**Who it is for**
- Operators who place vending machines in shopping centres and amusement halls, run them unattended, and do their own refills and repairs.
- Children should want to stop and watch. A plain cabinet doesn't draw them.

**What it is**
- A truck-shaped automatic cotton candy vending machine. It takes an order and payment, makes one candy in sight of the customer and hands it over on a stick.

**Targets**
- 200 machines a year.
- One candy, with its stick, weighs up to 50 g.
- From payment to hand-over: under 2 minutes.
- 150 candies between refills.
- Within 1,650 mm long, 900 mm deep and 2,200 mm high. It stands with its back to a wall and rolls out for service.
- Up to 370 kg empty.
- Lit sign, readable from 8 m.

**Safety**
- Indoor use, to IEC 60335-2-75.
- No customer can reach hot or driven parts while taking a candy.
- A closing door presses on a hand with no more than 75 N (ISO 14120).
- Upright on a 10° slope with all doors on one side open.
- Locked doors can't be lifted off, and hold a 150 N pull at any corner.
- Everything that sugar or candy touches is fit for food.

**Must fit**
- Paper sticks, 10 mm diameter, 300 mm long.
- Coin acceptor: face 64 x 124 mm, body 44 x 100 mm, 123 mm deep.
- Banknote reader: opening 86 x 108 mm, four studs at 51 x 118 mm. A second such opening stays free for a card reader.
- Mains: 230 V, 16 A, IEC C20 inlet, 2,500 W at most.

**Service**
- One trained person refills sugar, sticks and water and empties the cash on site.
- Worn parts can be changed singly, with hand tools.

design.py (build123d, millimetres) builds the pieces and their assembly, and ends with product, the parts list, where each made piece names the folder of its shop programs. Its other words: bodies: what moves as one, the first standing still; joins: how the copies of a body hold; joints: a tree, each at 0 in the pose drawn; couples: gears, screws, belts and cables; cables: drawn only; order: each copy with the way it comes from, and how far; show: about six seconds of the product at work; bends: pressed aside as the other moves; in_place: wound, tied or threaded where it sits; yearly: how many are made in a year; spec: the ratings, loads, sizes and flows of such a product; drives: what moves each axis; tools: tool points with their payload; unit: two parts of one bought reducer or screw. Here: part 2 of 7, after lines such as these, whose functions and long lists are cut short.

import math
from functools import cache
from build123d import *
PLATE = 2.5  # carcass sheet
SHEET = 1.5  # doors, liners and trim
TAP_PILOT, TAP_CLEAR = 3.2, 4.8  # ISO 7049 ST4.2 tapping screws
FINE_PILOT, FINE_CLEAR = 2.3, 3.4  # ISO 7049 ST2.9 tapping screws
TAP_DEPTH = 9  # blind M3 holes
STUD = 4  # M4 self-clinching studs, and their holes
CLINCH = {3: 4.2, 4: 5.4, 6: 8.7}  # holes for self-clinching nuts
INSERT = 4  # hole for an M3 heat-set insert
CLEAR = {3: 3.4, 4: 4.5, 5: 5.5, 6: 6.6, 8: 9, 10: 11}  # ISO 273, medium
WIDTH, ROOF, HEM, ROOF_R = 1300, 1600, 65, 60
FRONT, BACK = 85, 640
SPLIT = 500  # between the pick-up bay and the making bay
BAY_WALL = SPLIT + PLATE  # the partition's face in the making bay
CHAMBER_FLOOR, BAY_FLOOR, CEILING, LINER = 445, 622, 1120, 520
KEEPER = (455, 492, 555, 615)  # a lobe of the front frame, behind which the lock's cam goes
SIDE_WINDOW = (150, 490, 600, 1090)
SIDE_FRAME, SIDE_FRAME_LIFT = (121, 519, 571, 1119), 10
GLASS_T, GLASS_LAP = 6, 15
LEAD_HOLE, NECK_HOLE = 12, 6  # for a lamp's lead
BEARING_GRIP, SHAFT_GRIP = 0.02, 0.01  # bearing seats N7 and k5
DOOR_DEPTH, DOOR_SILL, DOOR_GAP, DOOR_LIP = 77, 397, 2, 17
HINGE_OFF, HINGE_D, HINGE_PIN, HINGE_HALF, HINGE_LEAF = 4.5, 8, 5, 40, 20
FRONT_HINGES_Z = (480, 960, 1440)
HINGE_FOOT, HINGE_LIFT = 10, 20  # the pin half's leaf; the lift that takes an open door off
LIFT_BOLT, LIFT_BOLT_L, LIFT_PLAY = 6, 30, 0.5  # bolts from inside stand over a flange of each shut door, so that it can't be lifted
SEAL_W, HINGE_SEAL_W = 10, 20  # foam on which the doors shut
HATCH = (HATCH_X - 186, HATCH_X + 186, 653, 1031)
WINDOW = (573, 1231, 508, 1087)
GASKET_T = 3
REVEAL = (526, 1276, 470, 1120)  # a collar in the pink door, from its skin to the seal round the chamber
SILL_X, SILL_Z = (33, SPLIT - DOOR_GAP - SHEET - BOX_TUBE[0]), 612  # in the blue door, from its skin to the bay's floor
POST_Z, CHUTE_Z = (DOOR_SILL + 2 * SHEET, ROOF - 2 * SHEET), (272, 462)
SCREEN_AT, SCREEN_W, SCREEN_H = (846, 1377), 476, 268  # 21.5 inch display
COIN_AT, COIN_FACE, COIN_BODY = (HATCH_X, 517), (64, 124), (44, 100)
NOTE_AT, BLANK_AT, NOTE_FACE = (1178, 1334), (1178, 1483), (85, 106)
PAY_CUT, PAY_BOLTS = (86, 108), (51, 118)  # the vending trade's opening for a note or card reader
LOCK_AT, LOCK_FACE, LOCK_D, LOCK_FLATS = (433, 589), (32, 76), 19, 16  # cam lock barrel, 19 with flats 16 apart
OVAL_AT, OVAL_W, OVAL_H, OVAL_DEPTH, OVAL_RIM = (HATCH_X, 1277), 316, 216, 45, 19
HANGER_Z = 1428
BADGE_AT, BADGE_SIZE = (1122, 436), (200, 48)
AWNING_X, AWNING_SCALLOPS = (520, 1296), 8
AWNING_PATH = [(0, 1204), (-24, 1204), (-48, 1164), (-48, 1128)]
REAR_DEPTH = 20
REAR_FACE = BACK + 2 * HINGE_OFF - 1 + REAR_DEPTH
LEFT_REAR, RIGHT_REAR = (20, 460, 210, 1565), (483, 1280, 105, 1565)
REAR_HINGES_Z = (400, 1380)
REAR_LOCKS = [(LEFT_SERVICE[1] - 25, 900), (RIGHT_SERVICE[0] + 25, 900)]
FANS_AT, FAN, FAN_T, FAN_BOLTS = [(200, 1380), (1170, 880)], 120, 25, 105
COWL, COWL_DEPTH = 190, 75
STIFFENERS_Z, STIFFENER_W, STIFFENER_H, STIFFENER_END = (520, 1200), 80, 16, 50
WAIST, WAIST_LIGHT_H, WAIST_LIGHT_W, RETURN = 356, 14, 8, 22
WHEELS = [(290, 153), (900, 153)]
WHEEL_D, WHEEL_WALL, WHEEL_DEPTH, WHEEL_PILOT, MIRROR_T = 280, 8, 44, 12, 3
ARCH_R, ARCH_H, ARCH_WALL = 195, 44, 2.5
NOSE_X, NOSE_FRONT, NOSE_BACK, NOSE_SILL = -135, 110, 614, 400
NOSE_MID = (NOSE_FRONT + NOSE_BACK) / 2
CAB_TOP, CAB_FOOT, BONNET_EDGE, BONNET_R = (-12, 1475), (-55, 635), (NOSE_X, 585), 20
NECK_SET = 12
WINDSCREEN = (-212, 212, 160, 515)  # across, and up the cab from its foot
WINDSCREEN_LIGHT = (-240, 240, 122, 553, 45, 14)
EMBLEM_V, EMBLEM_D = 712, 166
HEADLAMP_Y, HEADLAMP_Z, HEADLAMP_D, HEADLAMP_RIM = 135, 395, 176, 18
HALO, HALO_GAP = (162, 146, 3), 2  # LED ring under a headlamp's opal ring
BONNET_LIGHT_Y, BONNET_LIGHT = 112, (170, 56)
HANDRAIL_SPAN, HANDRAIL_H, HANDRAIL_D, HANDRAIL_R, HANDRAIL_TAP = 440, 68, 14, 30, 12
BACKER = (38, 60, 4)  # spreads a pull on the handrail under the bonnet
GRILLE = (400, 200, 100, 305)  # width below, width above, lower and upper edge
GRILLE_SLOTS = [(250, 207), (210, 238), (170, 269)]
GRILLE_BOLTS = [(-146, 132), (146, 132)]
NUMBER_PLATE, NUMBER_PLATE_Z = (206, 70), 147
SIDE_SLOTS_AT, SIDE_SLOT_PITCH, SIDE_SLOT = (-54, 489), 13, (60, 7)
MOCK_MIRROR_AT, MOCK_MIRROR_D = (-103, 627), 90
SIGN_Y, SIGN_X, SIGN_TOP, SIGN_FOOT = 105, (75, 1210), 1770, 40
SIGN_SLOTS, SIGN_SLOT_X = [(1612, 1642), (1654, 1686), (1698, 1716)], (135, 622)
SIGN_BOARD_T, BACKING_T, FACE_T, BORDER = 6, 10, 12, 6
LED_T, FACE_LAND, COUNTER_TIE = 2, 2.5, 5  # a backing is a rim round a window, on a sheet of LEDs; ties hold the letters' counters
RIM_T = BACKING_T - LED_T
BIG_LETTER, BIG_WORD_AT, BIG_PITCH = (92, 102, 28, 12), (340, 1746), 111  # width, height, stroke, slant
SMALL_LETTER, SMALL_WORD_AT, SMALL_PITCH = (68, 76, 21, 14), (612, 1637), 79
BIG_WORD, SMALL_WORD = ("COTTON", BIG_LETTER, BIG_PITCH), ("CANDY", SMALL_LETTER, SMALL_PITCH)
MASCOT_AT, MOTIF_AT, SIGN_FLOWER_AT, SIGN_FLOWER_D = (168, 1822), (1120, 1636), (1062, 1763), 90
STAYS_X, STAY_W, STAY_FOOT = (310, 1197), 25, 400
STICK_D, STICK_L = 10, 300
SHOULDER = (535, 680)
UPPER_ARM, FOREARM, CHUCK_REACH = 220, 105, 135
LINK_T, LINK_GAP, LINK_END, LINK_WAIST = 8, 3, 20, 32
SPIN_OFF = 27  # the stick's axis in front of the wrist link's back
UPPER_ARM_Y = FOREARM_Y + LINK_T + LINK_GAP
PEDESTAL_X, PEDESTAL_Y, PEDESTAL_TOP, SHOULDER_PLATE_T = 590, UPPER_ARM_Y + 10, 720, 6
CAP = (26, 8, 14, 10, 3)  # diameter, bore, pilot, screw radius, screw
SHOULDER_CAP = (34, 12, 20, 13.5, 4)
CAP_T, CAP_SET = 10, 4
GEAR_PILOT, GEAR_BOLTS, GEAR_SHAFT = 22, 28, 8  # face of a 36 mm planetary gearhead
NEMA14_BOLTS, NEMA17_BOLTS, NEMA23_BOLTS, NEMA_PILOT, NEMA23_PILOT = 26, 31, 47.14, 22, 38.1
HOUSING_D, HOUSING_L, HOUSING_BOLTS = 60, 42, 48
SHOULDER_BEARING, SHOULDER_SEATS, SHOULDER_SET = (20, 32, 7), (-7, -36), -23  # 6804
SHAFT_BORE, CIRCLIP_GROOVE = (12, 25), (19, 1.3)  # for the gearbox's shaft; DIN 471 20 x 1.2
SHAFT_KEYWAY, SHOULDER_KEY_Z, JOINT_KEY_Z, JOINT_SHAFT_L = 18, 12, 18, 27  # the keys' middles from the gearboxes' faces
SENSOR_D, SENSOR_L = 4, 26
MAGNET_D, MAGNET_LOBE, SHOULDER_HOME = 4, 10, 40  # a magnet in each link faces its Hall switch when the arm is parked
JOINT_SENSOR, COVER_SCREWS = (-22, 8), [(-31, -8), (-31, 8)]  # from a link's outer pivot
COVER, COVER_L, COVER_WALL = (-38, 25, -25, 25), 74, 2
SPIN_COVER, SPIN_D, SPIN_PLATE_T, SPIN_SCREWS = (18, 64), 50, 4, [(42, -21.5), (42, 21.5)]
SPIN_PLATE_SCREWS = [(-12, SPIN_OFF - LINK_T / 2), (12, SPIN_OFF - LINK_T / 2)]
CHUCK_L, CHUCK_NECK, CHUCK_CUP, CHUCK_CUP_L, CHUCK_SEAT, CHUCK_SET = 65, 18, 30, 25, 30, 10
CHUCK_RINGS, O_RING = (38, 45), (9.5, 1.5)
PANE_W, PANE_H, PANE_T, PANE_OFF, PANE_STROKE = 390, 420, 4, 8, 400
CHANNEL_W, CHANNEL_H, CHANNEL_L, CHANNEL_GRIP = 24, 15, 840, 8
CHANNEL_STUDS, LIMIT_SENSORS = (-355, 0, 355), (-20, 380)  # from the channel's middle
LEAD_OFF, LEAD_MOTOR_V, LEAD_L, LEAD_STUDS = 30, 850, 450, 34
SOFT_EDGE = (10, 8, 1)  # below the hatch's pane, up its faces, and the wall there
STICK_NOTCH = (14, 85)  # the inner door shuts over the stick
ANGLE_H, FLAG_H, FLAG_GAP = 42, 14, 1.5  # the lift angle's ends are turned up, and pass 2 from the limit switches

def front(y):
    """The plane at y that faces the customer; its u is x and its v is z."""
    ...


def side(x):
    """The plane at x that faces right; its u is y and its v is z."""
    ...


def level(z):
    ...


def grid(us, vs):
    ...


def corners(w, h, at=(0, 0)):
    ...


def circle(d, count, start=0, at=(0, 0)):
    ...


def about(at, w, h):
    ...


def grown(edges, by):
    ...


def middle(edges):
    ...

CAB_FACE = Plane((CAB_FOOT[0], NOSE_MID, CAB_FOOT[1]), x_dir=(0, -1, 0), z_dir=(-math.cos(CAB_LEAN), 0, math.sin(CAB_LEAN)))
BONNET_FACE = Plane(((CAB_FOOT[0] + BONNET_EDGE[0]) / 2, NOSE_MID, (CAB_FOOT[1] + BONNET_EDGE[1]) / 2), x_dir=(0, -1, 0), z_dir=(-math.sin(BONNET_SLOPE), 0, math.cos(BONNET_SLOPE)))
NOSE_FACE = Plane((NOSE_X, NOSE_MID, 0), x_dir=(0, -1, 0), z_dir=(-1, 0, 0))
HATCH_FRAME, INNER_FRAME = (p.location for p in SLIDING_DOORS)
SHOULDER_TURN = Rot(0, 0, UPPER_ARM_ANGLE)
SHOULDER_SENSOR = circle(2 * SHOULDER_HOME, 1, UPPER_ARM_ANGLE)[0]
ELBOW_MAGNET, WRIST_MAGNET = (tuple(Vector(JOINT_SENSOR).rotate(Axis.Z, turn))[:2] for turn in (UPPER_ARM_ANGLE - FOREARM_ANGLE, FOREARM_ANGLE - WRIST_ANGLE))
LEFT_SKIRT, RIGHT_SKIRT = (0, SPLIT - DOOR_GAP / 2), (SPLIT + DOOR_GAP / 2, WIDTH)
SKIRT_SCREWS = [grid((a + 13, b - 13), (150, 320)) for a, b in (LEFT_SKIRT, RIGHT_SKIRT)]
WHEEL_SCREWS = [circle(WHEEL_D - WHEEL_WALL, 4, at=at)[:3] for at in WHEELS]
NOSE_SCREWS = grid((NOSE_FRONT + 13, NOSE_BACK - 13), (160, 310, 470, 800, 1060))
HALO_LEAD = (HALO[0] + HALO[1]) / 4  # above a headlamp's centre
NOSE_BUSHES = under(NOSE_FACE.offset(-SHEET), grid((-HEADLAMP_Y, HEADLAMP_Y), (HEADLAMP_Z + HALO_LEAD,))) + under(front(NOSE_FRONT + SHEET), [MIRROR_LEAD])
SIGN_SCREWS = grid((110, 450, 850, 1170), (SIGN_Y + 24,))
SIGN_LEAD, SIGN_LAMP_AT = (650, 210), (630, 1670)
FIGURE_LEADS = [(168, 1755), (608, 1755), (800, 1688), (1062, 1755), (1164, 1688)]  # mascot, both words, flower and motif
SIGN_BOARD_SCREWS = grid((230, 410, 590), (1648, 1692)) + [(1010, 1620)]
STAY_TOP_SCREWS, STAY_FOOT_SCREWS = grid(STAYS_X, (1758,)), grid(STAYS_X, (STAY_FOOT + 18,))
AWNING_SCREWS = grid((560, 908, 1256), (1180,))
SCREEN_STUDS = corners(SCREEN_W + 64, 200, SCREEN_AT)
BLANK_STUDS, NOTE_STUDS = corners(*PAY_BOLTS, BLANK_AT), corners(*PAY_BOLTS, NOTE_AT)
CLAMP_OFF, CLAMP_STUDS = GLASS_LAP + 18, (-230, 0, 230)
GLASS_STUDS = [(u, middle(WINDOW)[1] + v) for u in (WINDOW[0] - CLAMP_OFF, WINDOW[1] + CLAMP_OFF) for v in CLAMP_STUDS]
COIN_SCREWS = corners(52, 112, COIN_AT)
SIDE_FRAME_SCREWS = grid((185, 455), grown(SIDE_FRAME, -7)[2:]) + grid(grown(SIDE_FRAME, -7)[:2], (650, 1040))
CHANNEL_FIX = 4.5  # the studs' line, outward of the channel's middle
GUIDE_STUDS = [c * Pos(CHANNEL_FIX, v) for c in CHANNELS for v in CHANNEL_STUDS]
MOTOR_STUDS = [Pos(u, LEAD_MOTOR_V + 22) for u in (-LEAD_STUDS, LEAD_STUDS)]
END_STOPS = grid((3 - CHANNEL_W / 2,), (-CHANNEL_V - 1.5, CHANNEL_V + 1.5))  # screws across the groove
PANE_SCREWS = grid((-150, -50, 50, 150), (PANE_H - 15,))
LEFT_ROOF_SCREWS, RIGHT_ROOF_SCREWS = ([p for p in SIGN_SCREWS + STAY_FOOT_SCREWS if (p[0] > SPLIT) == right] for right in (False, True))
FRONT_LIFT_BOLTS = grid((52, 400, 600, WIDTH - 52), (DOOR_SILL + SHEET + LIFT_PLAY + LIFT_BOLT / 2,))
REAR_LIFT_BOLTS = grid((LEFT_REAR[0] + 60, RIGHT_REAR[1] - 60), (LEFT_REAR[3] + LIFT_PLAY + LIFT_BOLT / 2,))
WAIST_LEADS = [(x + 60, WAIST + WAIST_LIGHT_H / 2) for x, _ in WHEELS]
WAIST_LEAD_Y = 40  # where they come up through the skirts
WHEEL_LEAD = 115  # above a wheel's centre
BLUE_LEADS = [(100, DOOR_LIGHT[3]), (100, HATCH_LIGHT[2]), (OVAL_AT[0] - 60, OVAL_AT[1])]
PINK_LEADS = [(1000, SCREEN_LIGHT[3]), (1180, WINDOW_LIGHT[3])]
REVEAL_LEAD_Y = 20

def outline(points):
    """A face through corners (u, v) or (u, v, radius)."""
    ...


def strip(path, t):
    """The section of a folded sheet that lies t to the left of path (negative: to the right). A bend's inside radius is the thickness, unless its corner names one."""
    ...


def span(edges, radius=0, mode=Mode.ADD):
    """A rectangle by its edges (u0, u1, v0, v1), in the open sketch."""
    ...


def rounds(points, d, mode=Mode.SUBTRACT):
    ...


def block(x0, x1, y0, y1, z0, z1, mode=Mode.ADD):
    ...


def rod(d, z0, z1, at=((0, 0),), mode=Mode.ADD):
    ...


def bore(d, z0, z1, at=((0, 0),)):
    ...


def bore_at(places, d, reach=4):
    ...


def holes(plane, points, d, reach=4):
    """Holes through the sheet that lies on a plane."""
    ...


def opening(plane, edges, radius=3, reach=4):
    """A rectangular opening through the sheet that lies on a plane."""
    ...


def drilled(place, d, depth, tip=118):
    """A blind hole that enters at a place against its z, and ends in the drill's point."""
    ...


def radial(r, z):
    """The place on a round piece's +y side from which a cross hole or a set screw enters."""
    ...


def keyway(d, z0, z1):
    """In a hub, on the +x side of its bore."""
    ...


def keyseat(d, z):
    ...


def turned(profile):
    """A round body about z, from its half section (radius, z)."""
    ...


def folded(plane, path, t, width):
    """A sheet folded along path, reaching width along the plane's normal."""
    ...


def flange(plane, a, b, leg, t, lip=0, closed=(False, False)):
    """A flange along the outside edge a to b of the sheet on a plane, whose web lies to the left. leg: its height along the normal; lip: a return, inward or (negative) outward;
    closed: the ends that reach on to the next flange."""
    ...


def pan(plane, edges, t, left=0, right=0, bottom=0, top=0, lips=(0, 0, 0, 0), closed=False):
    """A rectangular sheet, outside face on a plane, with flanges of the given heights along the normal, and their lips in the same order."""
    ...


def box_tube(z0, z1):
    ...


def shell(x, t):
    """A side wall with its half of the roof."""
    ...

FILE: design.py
def make_right_shell():
    with BuildPart() as sheet:
        shell(WIDTH, PLATE)
        opening(side(WIDTH), SIDE_WINDOW, 5)
        holes(side(WIDTH), SIDE_FRAME_SCREWS, CLINCH[3])
        holes(level(ROOF), RIGHT_ROOF_SCREWS, CLINCH[4])
        holes(level(ROOF), [SIGN_LEAD], LEAD_HOLE)
    return sheet.part


def make_side_frame():
    with BuildPart() as frame:
        with BuildSketch():
            span(SIDE_FRAME, 3)
            span(SIDE_WINDOW, 5, Mode.SUBTRACT)
            rounds(SIDE_FRAME_SCREWS, CLEAR[3])
        extrude(amount=SHEET)
    return frame.part


# Doors


def front_door(hinge_x, free_x, lip):
    """The tray of a front door; its top corner on the hinge side is left round for the corner strip."""
    k, way, plane = 2 * SHEET, math.copysign(1, free_x - hinge_x), front(0)
    with BuildSketch(plane) as web:
        add(outline([(hinge_x + way * k, DOOR_SILL + k), (free_x - way * k, DOOR_SILL + k), (free_x - way * k, ROOF - k), (hinge_x + way * k, ROOF - k, ROOF_R - k)]))
    extrude(web.sketch, amount=-SHEET)
    sides = [
        ((hinge_x, ROOF - ROOF_R), (hinge_x, DOOR_SILL + k), DOOR_DEPTH, 0, (False, True)),
        ((hinge_x + way * k, DOOR_SILL), (free_x - way * k, DOOR_SILL), DOOR_DEPTH, 0, (True, True)),
        ((free_x, DOOR_SILL + k), (free_x, ROOF - k), DOOR_DEPTH + SHEET * bool(lip), lip, (True, True)),
        ((free_x - way * k, ROOF), (hinge_x + way * ROOF_R, ROOF), DOOR_DEPTH, 0, (True, False)),
    ]
    for a, b, leg, ret, closed in sides:
        a, b, closed = (a, b, closed) if way > 0 else (b, a, closed[::-1])
        flange(plane, a, b, -leg, SHEET, ret, closed)


def lock_hole(plane, at):
    with BuildSketch(plane) as sketch:
        with Locations(at):
            Circle(LOCK_D / 2 + 0.1)
            Rectangle(LOCK_D + 1, LOCK_FLATS + 0.2, mode=Mode.INTERSECT)
    extrude(sketch.sketch, amount=4, both=True, mode=Mode.SUBTRACT)


def make_blue_door():
    with BuildPart() as door:
        front_door(0, SPLIT - DOOR_GAP, 0)
        opening(front(0), HATCH, 19)
        opening(front(0), about(COIN_AT, COIN_BODY[0] + 1, COIN_BODY[1] + 1), 1)
        holes(front(0), COIN_SCREWS, FINE_PILOT)
        lock_hole(front(0), LOCK_AT)
        bore_at([HATCH_FRAME * p for p in GUIDE_STUDS + MOTOR_STUDS], STUD)
        holes(front(0), BLUE_LEADS, NECK_HOLE)  # lamp leads
    return door.part


def make_pink_door():
    with BuildPart() as door:
        front_door(WIDTH, SPLIT + DOOR_GAP, -DOOR_LIP)  # the blue door shuts over the lip
        opening(front(0), WINDOW, 5)
        opening(front(0), about(SCREEN_AT, SCREEN_W, SCREEN_H), 2)
        for at in (NOTE_AT, BLANK_AT):
            opening(front(0), about(at, *PAY_CUT), 1)
        holes(front(0), AWNING_SCREWS, TAP_CLEAR)
        holes(front(0), SCREEN_STUDS + NOTE_STUDS + BLANK_STUDS + GLASS_STUDS, STUD)
        holes(front(0), PINK_LEADS, NECK_HOLE)  # lamp leads
        holes(front(0), [BADGE_AT], 16)  # its lamp shines through
    return door.part


def make_door_corner():
    with BuildPart() as corner:
        with BuildSketch():
            Circle(ROOF_R)
            Circle(ROOF_R - 2 * SHEET, mode=Mode.SUBTRACT)
            span((0, ROOF_R, 0, ROOF_R), mode=Mode.INTERSECT)
        extrude(amount=DOOR_DEPTH)
    return corner.part


def make_door_post():
    """A closed section along the blue door's free edge, so that its one lock holds both doors to the top."""
    return box_tube(*POST_Z)


def make_reveal():
    """Half of the collar, about its middle: the top and the hinge side."""
    with BuildPart() as reveal:
        w, h = (REVEAL[1] - REVEAL[0]) / 2, (REVEAL[3] - REVEAL[2]) / 2
        folded(front(DOOR_DEPTH), [(SHEET - w, h), (w, h), (w, -h)], -SHEET, DOOR_DEPTH - SHEET)
        holes(level(h), [(PINK_LEADS[1][0] - middle(REVEAL)[0], REVEAL_LEAD_Y)], NECK_HOLE)  # the window light's lead, and in the lower half a drain
    return reveal.part


def hinge_gaps(x, heights):
    """Where a seal is trimmed round the hinges at a door's edge x, in the open sketch."""
    for z in heights:
        span((x - HINGE_OFF - HINGE_FOOT - 0.5, x + HINGE_OFF + HINGE_FOOT + 0.5, z - HINGE_HALF - 1, z + HINGE_HALF + HINGE_LIFT + 1), mode=Mode.SUBTRACT)


def make_front_seal():
    """Foam tape under the edges of both front doors and of the reveal; its lengths are drawn as one"""
    with BuildPart() as seal:
        low, top, lip = DOOR_SILL - DOOR_GAP, ROOF - SEAL_W, SPLIT + DOOR_GAP - DOOR_LIP
        with BuildSketch(front(FRONT)):
            add(outline([(0, low), (WIDTH, low), (WIDTH, ROOF, ROOF_R), (0, ROOF, ROOF_R)]))
            for x, edge, bottom in ((HINGE_SEAL_W, lip, low + SEAL_W), (WIDTH - HINGE_SEAL_W, SPLIT + SEAL_W / 2, REVEAL[3] + SEAL_W / 2)):
                add(outline([(x, bottom), (edge, bottom), (edge, top), (x, top, ROOF_R - SEAL_W)]), mode=Mode.SUBTRACT)
            span((SPLIT + SEAL_W / 2, WIDTH - HINGE_SEAL_W, low + SEAL_W, REVEAL[2] - SEAL_W / 2), mode=Mode.SUBTRACT)
            span(grown(REVEAL, -SEAL_W / 2), mode=Mode.SUBTRACT)
            rounds(FRONT_LIFT_BOLTS, LIFT_BOLT + 2)
            for x in (0, WIDTH):
                hinge_gaps(x, FRONT_HINGES_Z)
        extrude(amount=FRONT - DOOR_DEPTH)
        block(lip, SPLIT + SEAL_W / 2, DOOR_DEPTH, DOOR_DEPTH + SHEET, low, ROOF, Mode.SUBTRACT)  # pressed in by the pink door's lip
    return seal.part


def make_rear_seal(door, hinge_x):
    with BuildPart() as seal:
        with BuildSketch(front(BACK)):
            span(grown(door, 3))
            span(grown(door, 3 - SEAL_W), mode=Mode.SUBTRACT)
            span((*sorted((hinge_x, hinge_x + math.copysign(HINGE_SEAL_W, middle(door)[0] - hinge_x))), *door[2:]))
            rounds(REAR_LIFT_BOLTS, LIFT_BOLT + 2)
            hinge_gaps(hinge_x, REAR_HINGES_Z)
        extrude(amount=BACK + REAR_DEPTH - REAR_FACE)
    return seal.part


def cam(reach):
    with BuildPart() as tongue:
        with BuildSketch():
            span((-9, reach, -12, 12), 6)
            Rectangle(8.2, 8.2, mode=Mode.SUBTRACT)
        extrude(amount=3)
    return tongue.part


def make_front_cam():
    return cam(KEEPER[0] - LOCK_AT[0] + 9)


def make_rear_cam():
    return cam(35)


def rear_door(edges, fan_at, lock_at):
    with BuildPart() as door:
        plane = front(REAR_FACE)
        pan(plane, edges, SHEET, REAR_DEPTH, REAR_DEPTH, REAR_DEPTH, REAR_DEPTH, closed=True)
        with BuildSketch(plane):
            with Locations(*[(middle(edges)[0], v) for v in (330, 720)]), GridLocations(130, 14, 2, 8):
                SlotOverall(90, 5)
            with Locations(fan_at), GridLocations(1, 12, 1, 8):
                SlotOverall(90, 7)
            rounds(corners(FAN_BOLTS, FAN_BOLTS, fan_at), TAP_PILOT, Mode.ADD)
        extrude(amount=SHEET, mode=Mode.SUBTRACT)
        lock_hole(plane, lock_at)
    return door.part


def make_left_rear_door():
    return rear_door(LEFT_REAR, FANS_AT[0], REAR_LOCKS[0])


def make_right_rear_door():
    return rear_door(RIGHT_REAR, FANS_AT[1], REAR_LOCKS[1])


def stiffener(door):
    with BuildPart() as channel:
        pan(Plane.XY, about((0, 0), door[1] - door[0] - 2 * STIFFENER_END, STIFFENER_W), SHEET, bottom=STIFFENER_H, top=STIFFENER_H)
    return channel.part


def make_left_rear_stiffener():
    return stiffener(LEFT_REAR)


def make_right_rear_stiffener():
    return stiffener(RIGHT_REAR)


def make_cowl():
    with BuildPart() as cowl:
        pan(level(COWL_DEPTH), about((0, 0), COWL, COWL), SHEET, left=-COWL_DEPTH, right=-COWL_DEPTH, top=-COWL_DEPTH, closed=True)
    return cowl.part


def make_glass_clamp():
    with BuildPart() as clamp:
        length, step = 2 * CLAMP_STUDS[-1] + 40, GASKET_T + GLASS_T
        folded(front(length / 2), [(-9, 0), (16, 0), (16, step), (CLAMP_OFF - 3, step)], SHEET, length)
        holes(Plane.XY, grid((0,), CLAMP_STUDS), 5)
    return clamp.part


def make_blank_plate():
    with BuildPart() as plate:
        with BuildSketch():
            RectangleRounded(PAY_CUT[0] + 16, PAY_CUT[1] + 26, 4)
            rounds(corners(*PAY_BOLTS), 5)
        extrude(amount=SHEET)
    return plate.part


def make_awning():
    with BuildPart() as awning:
        x0, x1 = AWNING_X
        folded(side(x0), AWNING_PATH, SHEET, x1 - x0)
        pitch, low = (x1 - x0) / AWNING_SCALLOPS, AWNING_PATH[-1][1]
        with BuildSketch(front(AWNING_PATH[-1][0])):
            span((x0 - 1, x1 + 1, low - 1, low + 22))
            with Locations(((x0 + x1) / 2, low + 30)), GridLocations(pitch, 1, AWNING_SCALLOPS, 1):
                RectangleRounded(pitch - 2, 60, 26, mode=Mode.SUBTRACT)
        extrude(amount=2, both=True, mode=Mode.SUBTRACT)
    return awning.part


def make_awning_end():
    with BuildPart() as end:
        with BuildSketch():
            top, knee, eave, hem = AWNING_PATH
            add(outline([(0, hem[1] + 22), top, (*knee, 2 * SHEET), (*eave, 2 * SHEET), (hem[0], hem[1] + 22)]))
        extrude(amount=SHEET)
    return end.part


def make_awning_back():
    with BuildPart() as back:
        with BuildSketch(front(0)):
            span((*AWNING_X, 1160, AWNING_PATH[0][1] - SHEET))
            rounds(AWNING_SCREWS, TAP_PILOT)
        extrude(amount=SHEET)
    return back.part


def oval_body(inset, bottom=0):
    """The oval light's outside, or the room inside it."""
    sections = [(bottom, bottom / 15), (OVAL_DEPTH - 5 - inset / 2, 2.7), (OVAL_DEPTH - inset, 7.7 - inset / 2)]
    wires = [level(z) * Wire.make_ellipse(OVAL_W / 2 - inset - step, OVAL_H / 2 - inset - step) for z, step in sections]
    return Solid.make_loft(wires, ruled=True)


def make_oval_bezel():
    with BuildPart() as bezel:
        add(oval_body(0))
        add(oval_body(ARCH_WALL, -3), mode=Mode.SUBTRACT)
        with BuildSketch(level(OVAL_DEPTH)):
            Ellipse(OVAL_W / 2 - OVAL_RIM, OVAL_H / 2 - OVAL_RIM)
        extrude(amount=-5, mode=Mode.SUBTRACT)
    return bezel.part


def make_oval_face():
    with BuildPart() as face:
        with BuildSketch():
            Ellipse(OVAL_W / 2 - OVAL_RIM + 8, OVAL_H / 2 - OVAL_RIM + 8)
        extrude(amount=MIRROR_T)
    return face.part


def make_hanger():
    with BuildPart() as hanger:
        drop = HANGER_Z - OVAL_AT[1] - OVAL_H / 2
        with BuildSketch():
            Circle(15)
            add(outline([(-5, -8), (-28, -drop), (-22, -drop), (0, -10), (22, -drop), (28, -drop), (5, -8)]))
        extrude(amount=8)
    return hanger.part


def badge(t, border):
    with BuildPart() as piece:
        w, h = (size + 2 * border for size in BADGE_SIZE)
        with BuildSketch():
            add(outline([(-w / 2, -h / 2, 4), (w / 2 - 14, -h / 2, 4), (w / 2, h / 2, 4), (-w / 2 + 14, h / 2, 4)]))
        extrude(amount=t)
    return piece.part


def make_badge():
    return badge(RIM_T, 0)


def make_badge_backing():
    return windowed(badge(BACKING_T, 2), badge(BACKING_T, -2 * FACE_LAND))


# Sliding doors


def pane(notched):
    with BuildPart() as sheet:
        with BuildSketch():
            span((-PANE_W / 2, PANE_W / 2, 0, PANE_H), 5)
            rounds(PANE_SCREWS, INSERT)
            if notched:
                SlotOverall(2 * STICK_NOTCH[1], STICK_NOTCH[0], rotation=90, mode=Mode.SUBTRACT)
        extrude(amount=PANE_T)
    return sheet.part


def make_pane():
    return pane(False)


def make_inner_pane():
    return pane(True)


def make_soft_edge():
    with BuildPart() as edge:
        (below, grip, wall), half = SOFT_EDGE, PANE_W / 2 - CHANNEL_GRIP - FLAG_GAP
        with BuildSketch(side(-half)):
            span((-below, grip, -wall, PANE_T + wall), 0.8)
            span((0, grip, 0, PANE_T), mode=Mode.SUBTRACT)
            span((wall - below, -wall, 0, PANE_T), 1.5, Mode.SUBTRACT)
        extrude(amount=2 * half)
    return edge.part


def make_hatch_sill():
    with BuildPart() as sill:
        rear = FRONT - DOOR_GAP - SHEET
        folded(side(SILL_X[0]), [(SHEET, SILL_Z - 10), (SHEET, SILL_Z), (rear, SILL_Z), (rear, BAY_FLOOR + SHEET)], -SHEET, SILL_X[1] - SILL_X[0])
    return sill.part


def channel_section():
    low, high, floor = PANE_OFF - 0.4, PANE_OFF + PANE_T + 0.4, CHANNEL_GRIP + 0.6 - CHANNEL_W / 2
    w = CHANNEL_W / 2
    return [(-w, 0), (w, 0), (w, CHANNEL_H), (-w, CHANNEL_H), (-w, high), (floor, high), (floor, low), (-w, low)]


def make_channel():
    with BuildPart() as channel:
        with BuildSketch(front(CHANNEL_L / 2)):
            add(outline(channel_section()))
        extrude(amount=CHANNEL_L)
        bore(CLEAR[4], 0, CHANNEL_H, grid((CHANNEL_FIX,), CHANNEL_STUDS))
        bore(FINE_PILOT, 0, CHANNEL_H, grid((CHANNEL_FIX,), LIMIT_SENSORS) + END_STOPS)
    return channel.part


def make_lift_angle():
    with BuildPart() as angle:
        half, face = PANE_W / 2 - CHANNEL_GRIP - FLAG_GAP, PANE_OFF + PANE_T
        pan(level(face), (-half, half, PANE_H - ANGLE_H, PANE_H), SHEET, left=FLAG_H, right=FLAG_H, top=LEAD_OFF + 14 - face)
        holes(level(face), PANE_SCREWS, CLEAR[3])
        holes(front(PANE_H), [(0, LEAD_OFF)], 10.6)
        holes(front(PANE_H), grid((-8, 8), (LEAD_OFF,)), CLEAR[3])
    return angle.part


def make_motor_bracket():
    with BuildPart() as bracket:
        face, half = LEAD_MOTOR_V - PLATE, LEAD_STUDS + 11
        folded(side(-half), [(face, LEAD_OFF + 24), (face, 0), (face + 36, 0)], PLATE, 2 * half)
        holes(front(face), [(0, LEAD_OFF)], NEMA_PILOT + 0.3)
        holes(front(face), corners(NEMA17_BOLTS, NEMA17_BOLTS, (0, LEAD_OFF)), CLEAR[3])
        holes(Plane.XY, [tuple(p.position)[:2] for p in MOTOR_STUDS], 5)
    return bracket.part


# Skirts and wheels


def skirt(k):
    with BuildPart() as sheet:
        x0, x1 = (LEFT_SKIRT, RIGHT_SKIRT)[k]
        pan(front(0), (x0, x1, HEM, WAIST), SHEET, left=-FRONT, right=-FRONT, top=-FRONT, lips=(RETURN, RETURN, 0, 0), closed=True)
        holes(front(FRONT), SKIRT_SCREWS[k], TAP_PILOT)
        holes(front(0), WHEEL_SCREWS[k], FINE_CLEAR)
        holes(front(0), [(WHEELS[k][0], WHEELS[k][1] + WHEEL_LEAD)], LEAD_HOLE)
        holes(level(WAIST), [(WAIST_LEADS[k][0], WAIST_LEAD_Y)], LEAD_HOLE)
    return sheet.part


def make_blue_skirt():
    return skirt(0)


def make_pink_skirt():
    return skirt(1)


def skirt_neck(k, path):
    """The recessed band between a skirt and its door."""
    with BuildPart() as neck:
        folded(level(WAIST), path, SHEET, DOOR_SILL - DOOR_GAP - WAIST)
        holes(front(NECK_SET), [WAIST_LEADS[k]], NECK_HOLE)
    return neck.part


def make_blue_neck():
    return skirt_neck(0, [(NECK_SET, FRONT - DOOR_GAP), (NECK_SET, NECK_SET), (LEFT_SKIRT[1], NECK_SET)])


def make_pink_neck():
    return skirt_neck(1, [(RIGHT_SKIRT[0], NECK_SET), (WIDTH - NECK_SET, NECK_SET), (WIDTH - NECK_SET, FRONT - DOOR_GAP)])


def arch_section(bottom=0):
    """The outside of a wheel arch, as (radius, height) from its outer foot to its inner one."""
    inner = WHEEL_D / 2 + 2
    return [(ARCH_R - bottom / 12, bottom), (ARCH_R - 2, 24, 3), (ARCH_R - 24, ARCH_H, 3), (inner + 3, ARCH_H, 3), (inner + bottom * 3 / ARCH_H, bottom)]


def make_arch():
    with BuildPart() as arch:
        revolve(Plane.XZ * strip(arch_section(-2), ARCH_WALL), Axis.Z)
        block(-ARCH_R - 1, ARCH_R + 1, HEM - WHEELS[0][1], ARCH_R + 1, 0, ARCH_H + 1, Mode.INTERSECT)
    return arch.part


def make_wheel_drum():
    with BuildPart() as drum:
        rod(WHEEL_D, 0, WHEEL_DEPTH)
        bore(WHEEL_D - 2 * WHEEL_WALL, 0, WHEEL_DEPTH)
        for x, y in circle(WHEEL_D - WHEEL_WALL, 4):
            drilled(Pos(x, y, WHEEL_DEPTH), FINE_PILOT, WHEEL_PILOT)
            drilled(Pos(x, y, 0) * Rot(180, 0, 0), FINE_PILOT, WHEEL_PILOT)
    return drum.part


def wheel_disc(lead):
    with BuildPart() as disc:
        with BuildSketch():
            Circle(WHEEL_D / 2 + 1)
            rounds(circle(WHEEL_D - WHEEL_WALL, 4), FINE_CLEAR)
            if lead:
                rounds([(0, WHEEL_LEAD)], LEAD_HOLE + 6)  # round the grommet
        extrude(amount=MIRROR_T)
    return disc.part


def make_back_mirror():
    return wheel_disc(True)


def make_half_mirror():
    return wheel_disc(False)


# Nose


def make_bumper():
    with BuildPart() as bumper:
        plane = side(NOSE_X)
        pan(plane, (NOSE_FRONT, NOSE_BACK, HEM, WAIST), SHEET, left=-NOSE_X, right=-NOSE_X, top=-NOSE_X, lips=(RETURN, RETURN, 0, 0), closed=True)
        holes(side(0), [p for p in NOSE_SCREWS if p[1] < WAIST], TAP_PILOT)
        holes(NOSE_FACE, GRILLE_BOLTS, CLEAR[10])
        with BuildSketch(NOSE_FACE):
            grille_slots(Mode.ADD)
        extrude(amount=-SHEET, mode=Mode.SUBTRACT)
    return bumper.part


def grille_slots(mode):
    for length, z in GRILLE_SLOTS:
        with Locations((0, z)):
            SlotOverall(length, 15, mode=mode)


def make_grille():
    with BuildPart() as grille:
        wide, narrow, low, high = GRILLE
        with BuildSketch():
            add(outline([(-wide / 2, low, 2), (wide / 2, low, 2), (narrow / 2, high, 2), (-narrow / 2, high, 2)]))
            grille_slots(Mode.SUBTRACT)
            rounds(GRILLE_BOLTS, CLEAR[10])
        extrude(amount=SHEET)
    return grille.part


def make_nose_neck():
    with BuildPart() as neck:
        x, y0, y1 = NOSE_X + NECK_SET, NOSE_FRONT + NECK_SET, NOSE_BACK - NECK_SET
        folded(level(WAIST), [(0, y0), (x, y0), (x, y1), (0, y1)], -SHEET, NOSE_SILL - WAIST)
        holes(side(x), [(NOSE_MID, WAIST + WAIST_LIGHT_H / 2)], 6)
    return neck.part


def make_cab():
    with BuildPart() as cab:
        path = [(0, CAB_TOP[1]), CAB_TOP, CAB_FOOT, (*BONNET_EDGE, BONNET_R - SHEET), (NOSE_X, NOSE_SILL), (NOSE_X + RETURN, NOSE_SILL)]
        folded(front(NOSE_BACK - SHEET), path, SHEET, NOSE_BACK - NOSE_FRONT - 2 * SHEET)
        opening(CAB_FACE, WINDSCREEN, 15)
        holes(CAB_FACE, [(0, WINDSCREEN_LIGHT[2])], 8)
        holes(CAB_FACE, [(0, EMBLEM_V)], 40)
        holes(BONNET_FACE, grid((-HANDRAIL_SPAN / 2, HANDRAIL_SPAN / 2), (4,)), CLEAR[6])
        for u in (-BONNET_LIGHT_Y, BONNET_LIGHT_Y):
            opening(BONNET_FACE, about((u, 4), BONNET_LIGHT[0] - 24, BONNET_LIGHT[1] - 16))
        holes(NOSE_FACE, grid((-HEADLAMP_Y, HEADLAMP_Y), (HEADLAMP_Z + 45,)), 40)
        bore_at(NOSE_BUSHES[:2], NECK_HOLE)
    return cab.part


def cheek(y, way):
    """A side of the cab and bonnet, with a flange that turns in by way."""
    k = 2 * SHEET
    with BuildSketch(front(y)) as web:
        add(outline([(-k, NOSE_SILL), (-k, CAB_TOP[1]), (*CAB_TOP, k), (*CAB_FOOT, SHEET), (*BONNET_EDGE, BONNET_R), (NOSE_X, NOSE_SILL, k)]))
    extrude(web.sketch, amount=-way * SHEET)
    flange(front(y), (0, NOSE_SILL + 2), (0, CAB_TOP[1] - 2), -way * RETURN, SHEET)
    holes(side(0), [p for p in NOSE_SCREWS if p[1] > WAIST], TAP_PILOT)


def make_front_cheek():
    with BuildPart() as sheet:
        cheek(NOSE_FRONT, 1)
        bore_at(NOSE_BUSHES[2:], NECK_HOLE)
        with BuildSketch(front(NOSE_FRONT)):
            with Locations(SIDE_SLOTS_AT), GridLocations(SIDE_SLOT_PITCH, 1, 7, 1):
                SlotOverall(*SIDE_SLOT, rotation=90)
        extrude(amount=-SHEET, mode=Mode.SUBTRACT)
    return sheet.part


def make_rear_cheek():
    with BuildPart() as sheet:
        cheek(NOSE_BACK, -1)
    return sheet.part


def tile(w, h, t, radius=4):
    """A plain rectangle of sheet."""
    with BuildPart() as sheet:
        with BuildSketch():
            RectangleRounded(w, h, radius)
        extrude(amount=t)
    return sheet.part


def disc(d, t, hole=0):
    with BuildPart() as sheet:
        with BuildSketch():
            Circle(d / 2)
            if hole:
                Circle(hole / 2, mode=Mode.SUBTRACT)
        extrude(amount=t)
    return sheet.part


def windowed(shape, window):
    """A dark backing, with the window through which its face is lit."""
    with BuildPart() as backing:
        add(shape)
        add(window, mode=Mode.SUBTRACT)
    return backing.part


def make_windscreen():
    return tile(WINDSCREEN[1] - WINDSCREEN[0] + 24, WINDSCREEN[3] - WINDSCREEN[2] + 24, MIRROR_T)


def make_number_plate():
    return tile(*NUMBER_PLATE, 5)


def make_side_diffuser():
    return tile(7 * SIDE_SLOT_PITCH + 6, SIDE_SLOT[0] + 20, MIRROR_T)


def make_bonnet_diffuser():
    return tile(*BONNET_LIGHT, 5, 8)


def make_bonnet_mask():
    with BuildPart() as mask:
        with BuildSketch():
            RectangleRounded(*BONNET_LIGHT, 8)
            with GridLocations(13, 9, 10, 5):
                Circle(3, mode=Mode.SUBTRACT)
        extrude(amount=SHEET)
    return mask.part


def make_headlamp_base():
    with BuildPart() as base:
        add(disc(HEADLAMP_D, BACKING_T))
        bore(10, 0, BACKING_T, [(0, HALO_LEAD - 4)])
    return base.part


def make_headlamp_body():
    return disc(HALO[1] - 2 * HALO_GAP, BACKING_T)

def make_headlamp_rim():
    return disc(HEADLAMP_D - 2, BACKING_T, HALO[0] + 2 * HALO_GAP)


def make_headlamp_ring():
    return disc(HEADLAMP_D - 2, 8, HEADLAMP_D - 2 - 2 * HEADLAMP_RIM)


def flower(d, t, border=0):
    with BuildPart() as piece:
        with BuildSketch():
            Circle(0.3 * d)
            with PolarLocations(0.31 * d, 6, 90):
                Circle(0.19 * d + border)
        extrude(amount=t)
    return piece.part


def make_emblem_base():
    return flower(EMBLEM_D, BACKING_T, 3)


def make_emblem_backing():
    return windowed(flower(EMBLEM_D, RIM_T, 2), flower(EMBLEM_D, RIM_T, -2 * FACE_LAND))


def make_emblem():
    return flower(EMBLEM_D, 5)


def stalk_outline(border):
    w, drop, reach = 10 + border, MOCK_MIRROR_D / 2 + 33, 50 + border
    return outline([(-w, 0), (-w, -drop - w, 20 + border), (reach, -drop - w, 2), (reach, -drop + w, 2), (w, -drop + w, 2), (w, 0)])


def mirror_shape(t, border):
    with BuildPart() as piece:
        with BuildSketch():
            Circle(MOCK_MIRROR_D / 2 + border)
            add(stalk_outline(border))
        extrude(amount=t)
    return piece.part


def make_mirror_backing():
    return windowed(mirror_shape(RIM_T, 3), mirror_shape(RIM_T, -FACE_LAND))


def make_mock_mirror():
    return disc(MOCK_MIRROR_D, 8)


def make_mirror_stalk():
    with BuildPart() as stalk:
        with BuildSketch():
            add(stalk_outline(0))
            Circle(MOCK_MIRROR_D / 2 + 2, mode=Mode.SUBTRACT)
        extrude(amount=8)
    return stalk.part


def make_handrail():
    with BuildPart() as rail:
        half = HANDRAIL_SPAN / 2
        with BuildLine(Plane.XZ):
            FilletPolyline((-half, 0), (-half, HANDRAIL_H), (half, HANDRAIL_H), (half, 0), radius=HANDRAIL_R)
        with BuildSketch(Plane((-half, 0, 0))):
            Circle(HANDRAIL_D / 2)
        sweep()
        bore(6, 0, HANDRAIL_TAP, grid((-half, half), (0,)))
    return rail.part


def make_backer():
    with BuildPart() as plate:
        with BuildSketch():
            RectangleRounded(*BACKER[:2], 4)
            Circle(CLEAR[6] / 2, mode=Mode.SUBTRACT)
        extrude(amount=BACKER[2])
    return plate.part


# Roof sign


def make_sign_frame():
    with BuildPart() as frame:
        plane, (x0, x1) = front(SIGN_Y), SIGN_X
        with BuildSketch(plane):
            add(outline([(x0, ROOF + 2 * PLATE), (x1, ROOF + 2 * PLATE), (x1, SIGN_TOP, 3), (x0, SIGN_TOP, 3)]))
            for low, high in SIGN_SLOTS:
                lean = [SIGN_SLOT_X[0] + (z - ROOF) / 5 for z in (low, high)]
                add(outline([(lean[0], low), (SIGN_SLOT_X[1], low), (SIGN_SLOT_X[1], high), (lean[1], high)]), mode=Mode.SUBTRACT)
            rounds(SIGN_BOARD_SCREWS, FINE_CLEAR)
            rounds(STAY_TOP_SCREWS, TAP_CLEAR)
            rounds(FIGURE_LEADS, NECK_HOLE)
        extrude(amount=-PLATE)
        flange(plane, (x0, ROOF), (x1, ROOF), -SIGN_FOOT, PLATE)
        holes(level(ROOF), SIGN_SCREWS, TAP_CLEAR)
    return frame.part


def make_sign_board():
    with BuildPart() as board:
        with BuildSketch(front(SIGN_Y + PLATE)):
            add(outline([(115, 1606), (1140, 1606), (1140, 1790), (1090, 1840), (460, 1840), (440, 1730), (115, 1730)]))
            rounds(SIGN_BOARD_SCREWS, FINE_PILOT)
            rounds(FIGURE_LEADS, LEAD_HOLE)
        extrude(amount=-SIGN_BOARD_T)
    return board.part


def make_sign_stay():
    with BuildPart() as stay:
        y = SIGN_Y + PLATE
        folded(side(-STAY_W / 2), [(y, SIGN_TOP - 2), (y, SIGN_TOP - 28), (STAY_FOOT, ROOF), (STAY_FOOT + 30, ROOF)], PLATE, STAY_W)
        holes(front(y), [(0, STAY_TOP_SCREWS[0][1])], CLINCH[4])
        holes(level(ROOF), [(0, STAY_FOOT_SCREWS[0][1])], TAP_CLEAR)
    return stay.part


def letter_outlines(name, size):
    """A channel letter's outline and counter, slanted."""
    w, h, s, slant = size
    big, stem = 0.28 * h, ((w - s) / 2, (w + s) / 2)
    counter = [(s, s, 5), (w - s, s, 5), (w - s, h - s, 5), (s, h - s, 5)]
    loops = {
        "C": [[(w, 0), (w, s), (s, s, 5), (s, h - s, 5), (w, h - s), (w, h), (0, h, big), (0, 0, big)]],
        "O": [[(0, 0, big), (w, 0, big), (w, h, big), (0, h, big)], counter],
        "T": [[(stem[0], 0), (stem[1], 0), (stem[1], h - s), (w, h - s), (w, h), (0, h), (0, h - s), (stem[0], h - s)]],
        "N": [[(0, 0), (s, 0), (s, 0.55 * h, 1), (w - s, 0), (w, 0), (w, h), (w - s, h), (w - s, 0.45 * h, 1), (s, h), (0, h)]],
        "A": [[(0, 0), (s, 0), (s + 4, 0.2 * h), (w - s - 4, 0.2 * h), (w - s, 0), (w, 0), (stem[1] + 3, h), (stem[0] - 3, h)], [(0.39 * w, 0.42 * h, 1), (0.61 * w, 0.42 * h, 1), (w / 2, 0.76 * h, 1)]],
        "D": [[(0, 0), (w, 0, big), (w, h, big), (0, h)], counter],
        "Y": [[(stem[0], 0), (stem[1], 0), (stem[1], 0.38 * h), (w, h), (w - s - 2, h), (w / 2, 0.62 * h, 1), (s + 2, h), (0, h), (stem[0], 0.38 * h)]],
    }[name]
    return [outline([(p[0] + slant * p[1] / h, p[1], p[2] if len(p) > 2 else 3) for p in loop]) for loop in loops]


def letter(name, size):
    with BuildPart() as piece:
        with BuildSketch():
            shape, *counters = letter_outlines(name, size)
            add(shape)
            for counter in counters:
                add(counter, mode=Mode.SUBTRACT)
        extrude(amount=FACE_T)
    return piece.part


def make_big_c():
    return letter("C", BIG_LETTER)


def make_big_o():
    return letter("O", BIG_LETTER)


def make_big_t():
    return letter("T", BIG_LETTER)


def make_big_n():
    return letter("N", BIG_LETTER)


def make_small_c():
    return letter("C", SMALL_LETTER)


def make_small_a():
    return letter("A", SMALL_LETTER)


def make_small_n():
    return letter("N", SMALL_LETTER)


def make_small_d():
    return letter("D", SMALL_LETTER)


def make_small_y():
    return letter("Y", SMALL_LETTER)


def word_plate(word, size, pitch, t):
    """The plate behind a row of letters, which follows their outlines."""
    with BuildPart() as backing:
        with BuildSketch(mode=Mode.PRIVATE) as row:
            for k, name in enumerate(word):
                add(Face(letter_outlines(name, size)[0].outer_wire().offset_2d(BORDER)).moved(Pos(k * pitch, 0)))
            span((size[0] / 2, (len(word) - 0.5) * pitch, 0.3 * size[1], 0.8 * size[1]))
        extrude(Face(row.face().outer_wire()), t, dir=(0, 0, 1))
    return backing.part


def word_backing(word, size, pitch):
    w, h, _, slant = size
    with BuildPart() as backing:
        add(word_plate(word, size, pitch, RIM_T))
        for k, name in enumerate(word):
            shape, *counters = letter_outlines(name, size)
            with BuildSketch(Plane((k * pitch, 0, 0))):
                add(Face(shape.outer_wire().offset_2d(-FACE_LAND)))
                for counter in counters:
                    add(Face(counter.outer_wire().offset_2d(FACE_LAND)), mode=Mode.SUBTRACT)
                    span(about(((w + slant) / 2, h / 4), COUNTER_TIE, h / 2), mode=Mode.SUBTRACT)
            extrude(amount=RIM_T, both=True, mode=Mode.SUBTRACT)
    return backing.part


def make_upper_backing():
    return word_backing(*BIG_WORD)


def make_lower_backing():
    return word_backing(*SMALL_WORD)


def mascot(t, border):
    puffs = [(0, 98, 32), (-28, 62, 36), (42, 70, 40), (66, 38, 37), (-60, 22, 36), (-72, -45, 40), (62, -44, 45), (-45, -78, 34), (24, -90, 42), (0, 0, 80)]
    with BuildPart() as piece:
        with BuildSketch():
            for u, v, r in puffs:
                rounds([(u, v)], 2 * (r + border), Mode.ADD)
            with Locations((-36, -135)):
                SlotOverall(95 + 2 * border, 22 + 2 * border, rotation=75)
        extrude(amount=t)
    return piece.part


def make_mascot():
    return mascot(FACE_T, 0)


def make_mascot_backing():
    return windowed(mascot(RIM_T, 4), mascot(RIM_T, -2 * FACE_LAND))


def motif(t, border):
    """The small robot arm at the sign's right end, on its plinth."""
    pivots = [(40, 128), (84, 182), (2, 234), (-56, 206)]
    with BuildPart() as piece:
        with BuildSketch():
            for edges in ((-82, 82, 0, 18), (-70, 20, 10, 56), (-48, -14, 50, 68), (14, 74, 10, 98), (26, 54, 90, 125)):
                span(grown(edges, border), 2 + max(border, 0))
            for (a, b), width in zip(zip(pivots, pivots[1:]), (30, 36, 26)):
                with Locations(((a[0] + b[0]) / 2, (a[1] + b[1]) / 2)):
                    SlotCenterToCenter(math.dist(a, b), width + 2 * border, rotation=math.degrees(math.atan2(b[1] - a[1], b[0] - a[0])))
            rounds(pivots[:3], 42 + 2 * border, Mode.ADD)
            rounds([(-72, 200)], 44 + 2 * border, Mode.ADD)
            with Locations((-88, 195)):
                SlotOverall(50 - 2 * border, 20 - 2 * border, rotation=18, mode=Mode.SUBTRACT)  # the claw's gap
        extrude(amount=t)
    return piece.part


def make_motif():
    return motif(FACE_T, 0)


def make_motif_backing():
    return windowed(motif(RIM_T, 4), motif(RIM_T, -FACE_LAND))


def make_sign_flower():
    return flower(SIGN_FLOWER_D, FACE_T)


def make_sign_flower_backing():
    return windowed(flower(SIGN_FLOWER_D, RIM_T, 3), flower(SIGN_FLOWER_D, RIM_T, -FACE_LAND))


# Arm


def make_shoulder_plate():
    with BuildPart() as plate:
        with BuildSketch():
            span((BAY_WALL + 1 - SHOULDER[0], PEDESTAL_X - SHOULDER[0], -50, PEDESTAL_TOP - SHOULDER[1]), 4)
            Circle(15, mode=Mode.SUBTRACT)
            rounds(circle(HOUSING_BOLTS, 4, 45), CLEAR[4])
            rounds([SHOULDER_SENSOR], SENSOR_D + 0.1)
        extrude(amount=SHOULDER_PLATE_T)
        bore(8, SHOULDER_PLATE_T - 3, SHOULDER_PLATE_T, circle(HOUSING_BOLTS, 4, 45))
    return plate.part


def housing_profile():
    r, seat, (first, second) = HOUSING_D / 2, (SHOULDER_BEARING[1] - BEARING_GRIP) / 2, SHOULDER_SEATS
    rear = second + SHOULDER_BEARING[2]
    outside = [(r - 0.5, 0), (r, -0.5), (r, -HOUSING_L + 0.5), (r - 0.5, -HOUSING_L)]
    inside = [(seat + 0.5, 0), (seat, -0.5), (seat, first), (14, first), (14, rear), (seat, rear), (seat, second), (seat + 0.5, second - 0.5), (NEMA23_PILOT / 2, second - 0.5), (NEMA23_PILOT / 2, -HOUSING_L + 0.5), (NEMA23_PILOT / 2 + 0.5, -HOUSING_L)]
    return outside, inside


def make_shoulder_housing():
    with BuildPart() as housing:
        outside, inside = housing_profile()
        turned(outside + inside[::-1])
        bore(CLEAR[4], -HOUSING_L, 0, circle(HOUSING_BOLTS, 4, 45))
        drilled(SHOULDER_TURN * radial(HOUSING_D / 2, SHOULDER_SET), 6, 18)  # reaches the shaft's set screw
    return housing.part


SHAFT_COLLAR = PEDESTAL_Y + PLATE - UPPER_ARM_Y  # where the upper link bears, in front of the housing
SHAFT_END = SHAFT_COLLAR + LINK_T + CAP_T
CAP_KEY_Z = (SHAFT_COLLAR + SHAFT_END) / 2


def shaft_profile():
    """The outside, and the relief that is turned into it."""
    r, tip, (first, seat) = (SHOULDER_BEARING[0] + SHAFT_GRIP) / 2, SHOULDER_CAP[1] / 2 - 0.01, SHOULDER_SEATS
    outside = [(tip - 0.5, SHAFT_END), (tip, SHAFT_END - 0.5), (tip, SHAFT_COLLAR), (r - 0.5, SHAFT_COLLAR), (r, SHAFT_COLLAR - 0.5), (r, seat), (11.5, seat), (11.5, seat - 3)]
    return outside, relief(r, first, seat + SHOULDER_BEARING[2])


def make_shoulder_shaft():
    with BuildPart() as shaft:
        (outside, waist), d = shaft_profile(), SHOULDER_BEARING[0]
        rear = outside[-1][1]
        turned([(0, SHAFT_END), *outside[:5], *waist, *outside[5:], (0, rear)])
        with BuildSketch():
            Circle(d)
            Circle(CIRCLIP_GROOVE[0] / 2, mode=Mode.SUBTRACT)
        extrude(amount=CIRCLIP_GROOVE[1], mode=Mode.SUBTRACT)
        drilled(Pos(0, 0, rear) * Rot(180, 0, 0), *SHAFT_BORE)
        drilled(radial(d / 2, SHOULDER_SET), 5, 5)
        keyway(SHAFT_BORE[0], rear, rear + SHAFT_KEYWAY)
        keyseat(SHOULDER_CAP[1], CAP_KEY_Z)
    return shaft.part


def cap_profile(size):
    r, b, p = size[0] / 2, size[1] / 2, size[2] / 2 - 0.015
    return [(p - 0.4, -LINK_T), (p, 0.4 - LINK_T), (p, 0), (r, 0), (r, CAP_T - 2), (r - 2, CAP_T)], [(b + 0.4, -LINK_T), (b, 0.4 - LINK_T), (b, CAP_T)]


def cap(size):
    """A pivot cap: the hub that joins a link to the shaft that drives it. A key carries the torque; the set screw only keeps it on."""
    d, shaft, _, screws, screw = size
    with BuildPart() as hub:
        outside, inside = cap_profile(size)
        turned(outside + inside[::-1])
        bore(CLEAR[screw], 0, CAP_T, grid((-screws, screws), (0,)))
        keyway(shaft, -LINK_T, CAP_T)
        drilled(radial(d / 2, CAP_SET), screw + 1, (d - shaft) / 2 + 0.8)
    return hub.part


def make_shoulder_cap():
    return cap(SHOULDER_CAP)


def make_pivot_cap():
    return cap(CAP)


def cap_seat(size):
    Circle(size[2] / 2, mode=Mode.SUBTRACT)
    rounds(grid((-size[3], size[3]), (0,)), size[4])


def magnet_seat(sketch, at):
    """A hole for the home magnet; beside the link's root it stands in a lobe"""
    if abs(at[1]) > LINK_END:
        rounds([at], MAGNET_LOBE, Mode.ADD)
        fillet([v for v in sketch.vertices() if abs(math.dist((v.X, v.Y), at) - MAGNET_LOBE / 2) < 0.01 and abs(v.Y - at[1]) > 0.01], 9)
    rounds([at], MAGNET_D + 0.1)


def link(length, size, magnet):
    """A flat link: a cap's seat at its root, and the next joint's gearhead at its tip."""
    with BuildPart() as bar:
        with BuildSketch() as sketch:
            rounds([(0, 0), (length, 0)], 2 * LINK_END, Mode.ADD)
            span((0, length, -LINK_WAIST / 2, LINK_WAIST / 2))
            fillet([v for v in sketch.vertices() if abs(abs(v.Y) - LINK_WAIST / 2) < 0.01], 40)
            magnet_seat(sketch, magnet)
            cap_seat(size)
            with Locations((length, 0)):
                Circle(GEAR_PILOT / 2, mode=Mode.SUBTRACT)
                rounds(circle(GEAR_BOLTS, 4, 45), CLEAR[3])
                rounds(COVER_SCREWS, FINE_CLEAR)
                rounds([JOINT_SENSOR], SENSOR_D + 0.1)
        extrude(amount=LINK_T)
    return bar.part


def make_upper_link():
    return link(UPPER_ARM, SHOULDER_CAP, (SHOULDER_HOME, 0))


def make_forearm_link():
    return link(FOREARM, CAP, ELBOW_MAGNET)


def make_wrist_link():
    with BuildPart() as bar:
        half, (start, end) = SPIN_D / 2, SPIN_COVER
        with BuildSketch():
            lobe = WRIST_MAGNET[1] + MAGNET_LOBE / 2
            add(outline([(-LINK_END, -LINK_END, 19), (start - 8, -LINK_END, 10), (start + 2, -half, 10), (end, -half), (end, half), (start + 8, half, 10), (start, lobe, 10), (-LINK_END, lobe, 26)]))
            rounds([WRIST_MAGNET], MAGNET_D + 0.1)
            cap_seat(CAP)
            rounds(SPIN_SCREWS, FINE_CLEAR)
        extrude(amount=LINK_T)
        for u, _ in SPIN_PLATE_SCREWS:
            drilled(Pos(end, u, LINK_T / 2) * Rot(0, 90, 0), 3, TAP_DEPTH)
    return bar.part


def spin_section(back, inset=0):
    """Round in front of the stick's axis, and straight back to the link."""
    r = SPIN_D / 2 - inset
    return outline([(-r, back), (-r, -r, r - 0.01), (r, -r, r - 0.01), (r, back)])


def make_spin_plate():
    with BuildPart() as plate:
        with BuildSketch():
            add(spin_section(SPIN_OFF))
            Circle(NEMA_PILOT / 2 + 0.1, mode=Mode.SUBTRACT)
            rounds(corners(NEMA14_BOLTS, NEMA14_BOLTS) + SPIN_PLATE_SCREWS, CLEAR[3])
        extrude(amount=SPIN_PLATE_T)
    return plate.part


def make_spin_cover():
    with BuildPart() as cover:
        back, length = SPIN_OFF - LINK_T, SPIN_COVER[1] - SPIN_COVER[0]
        extrude(spin_section(back), amount=0.3 - length, dir=(0, 0, 1))
        fillet(cover.faces().sort_by(Axis.Z)[0].edges().sort_by(Axis.Y)[:-1], 4)
        extrude(level(4 - length) * spin_section(back + 1, COVER_WALL), amount=length, dir=(0, 0, 1), mode=Mode.SUBTRACT)
        for x, u in SPIN_SCREWS:
            z = x - SPIN_COVER[1] + 0.3
            block(*sorted((math.copysign(18.4, u), math.copysign(24, u))), back - 12, back, z - 5, z + 5)
            drilled(Pos(u, back, z) * Rot(-90, 0, 0), FINE_PILOT, 9)
        holes(side(-SPIN_D / 2), [(6, 11 - length)], 7)  # the motor's lead
    return cover.part


def make_motor_cover():
    with BuildPart() as cover:
        for inset, mode in ((0, Mode.ADD), (COVER_WALL, Mode.SUBTRACT)):
            with BuildSketch():
                span(grown(COVER, -inset), 7 - inset)
            extrude(amount=-COVER_L, mode=mode)
            with BuildSketch(level(-COVER_L)):
                span(grown(COVER, -inset), 7 - inset)
            with BuildSketch(level(inset - COVER_L - 18)):
                span(grown(about((-6, 0), 26, 26), -inset / 2), 7 - inset)
            loft(mode=mode)
        rod(16, -COVER_L - 24, -COVER_L - 17, [(-6, 0)])
        bore(8, -COVER_L - 24, -COVER_L - 14, [(-6, 0)])
        for u, v in COVER_SCREWS:
            block(COVER[0] + 1, u + 4, v - 4, v + 4, -12, 0)
            drilled(Pos(u, v), FINE_PILOT, 9)
    return cover.part


def chuck_profile():
    neck, cup, seat = CHUCK_NECK / 2, CHUCK_CUP / 2, STICK_D / 2 + 0.2
    step = CHUCK_L - CHUCK_CUP_L
    outside = [(neck - 0.5, 0), (neck, 0.5), (neck, step), (cup - 1, step), (cup, step + 1), (cup, CHUCK_L - 0.5), (cup - 0.5, CHUCK_L)]
    inside = [(2.9, 0), (2.5, 0.4), (2.5, CHUCK_SEAT), (seat, CHUCK_SEAT), (seat, CHUCK_L - 13), (cup - 2, CHUCK_L)]
    return outside, inside


def make_chuck():
    with BuildPart() as chuck:
        outside, inside = chuck_profile()
        turned(outside + inside[::-1])
        for z in CHUCK_RINGS:
            bore(O_RING[0] + 2 * O_RING[1], z - 1, z + 1)
        drilled(radial(CHUCK_NECK / 2, CHUCK_SET), 4, 7.3)
    return chuck.part
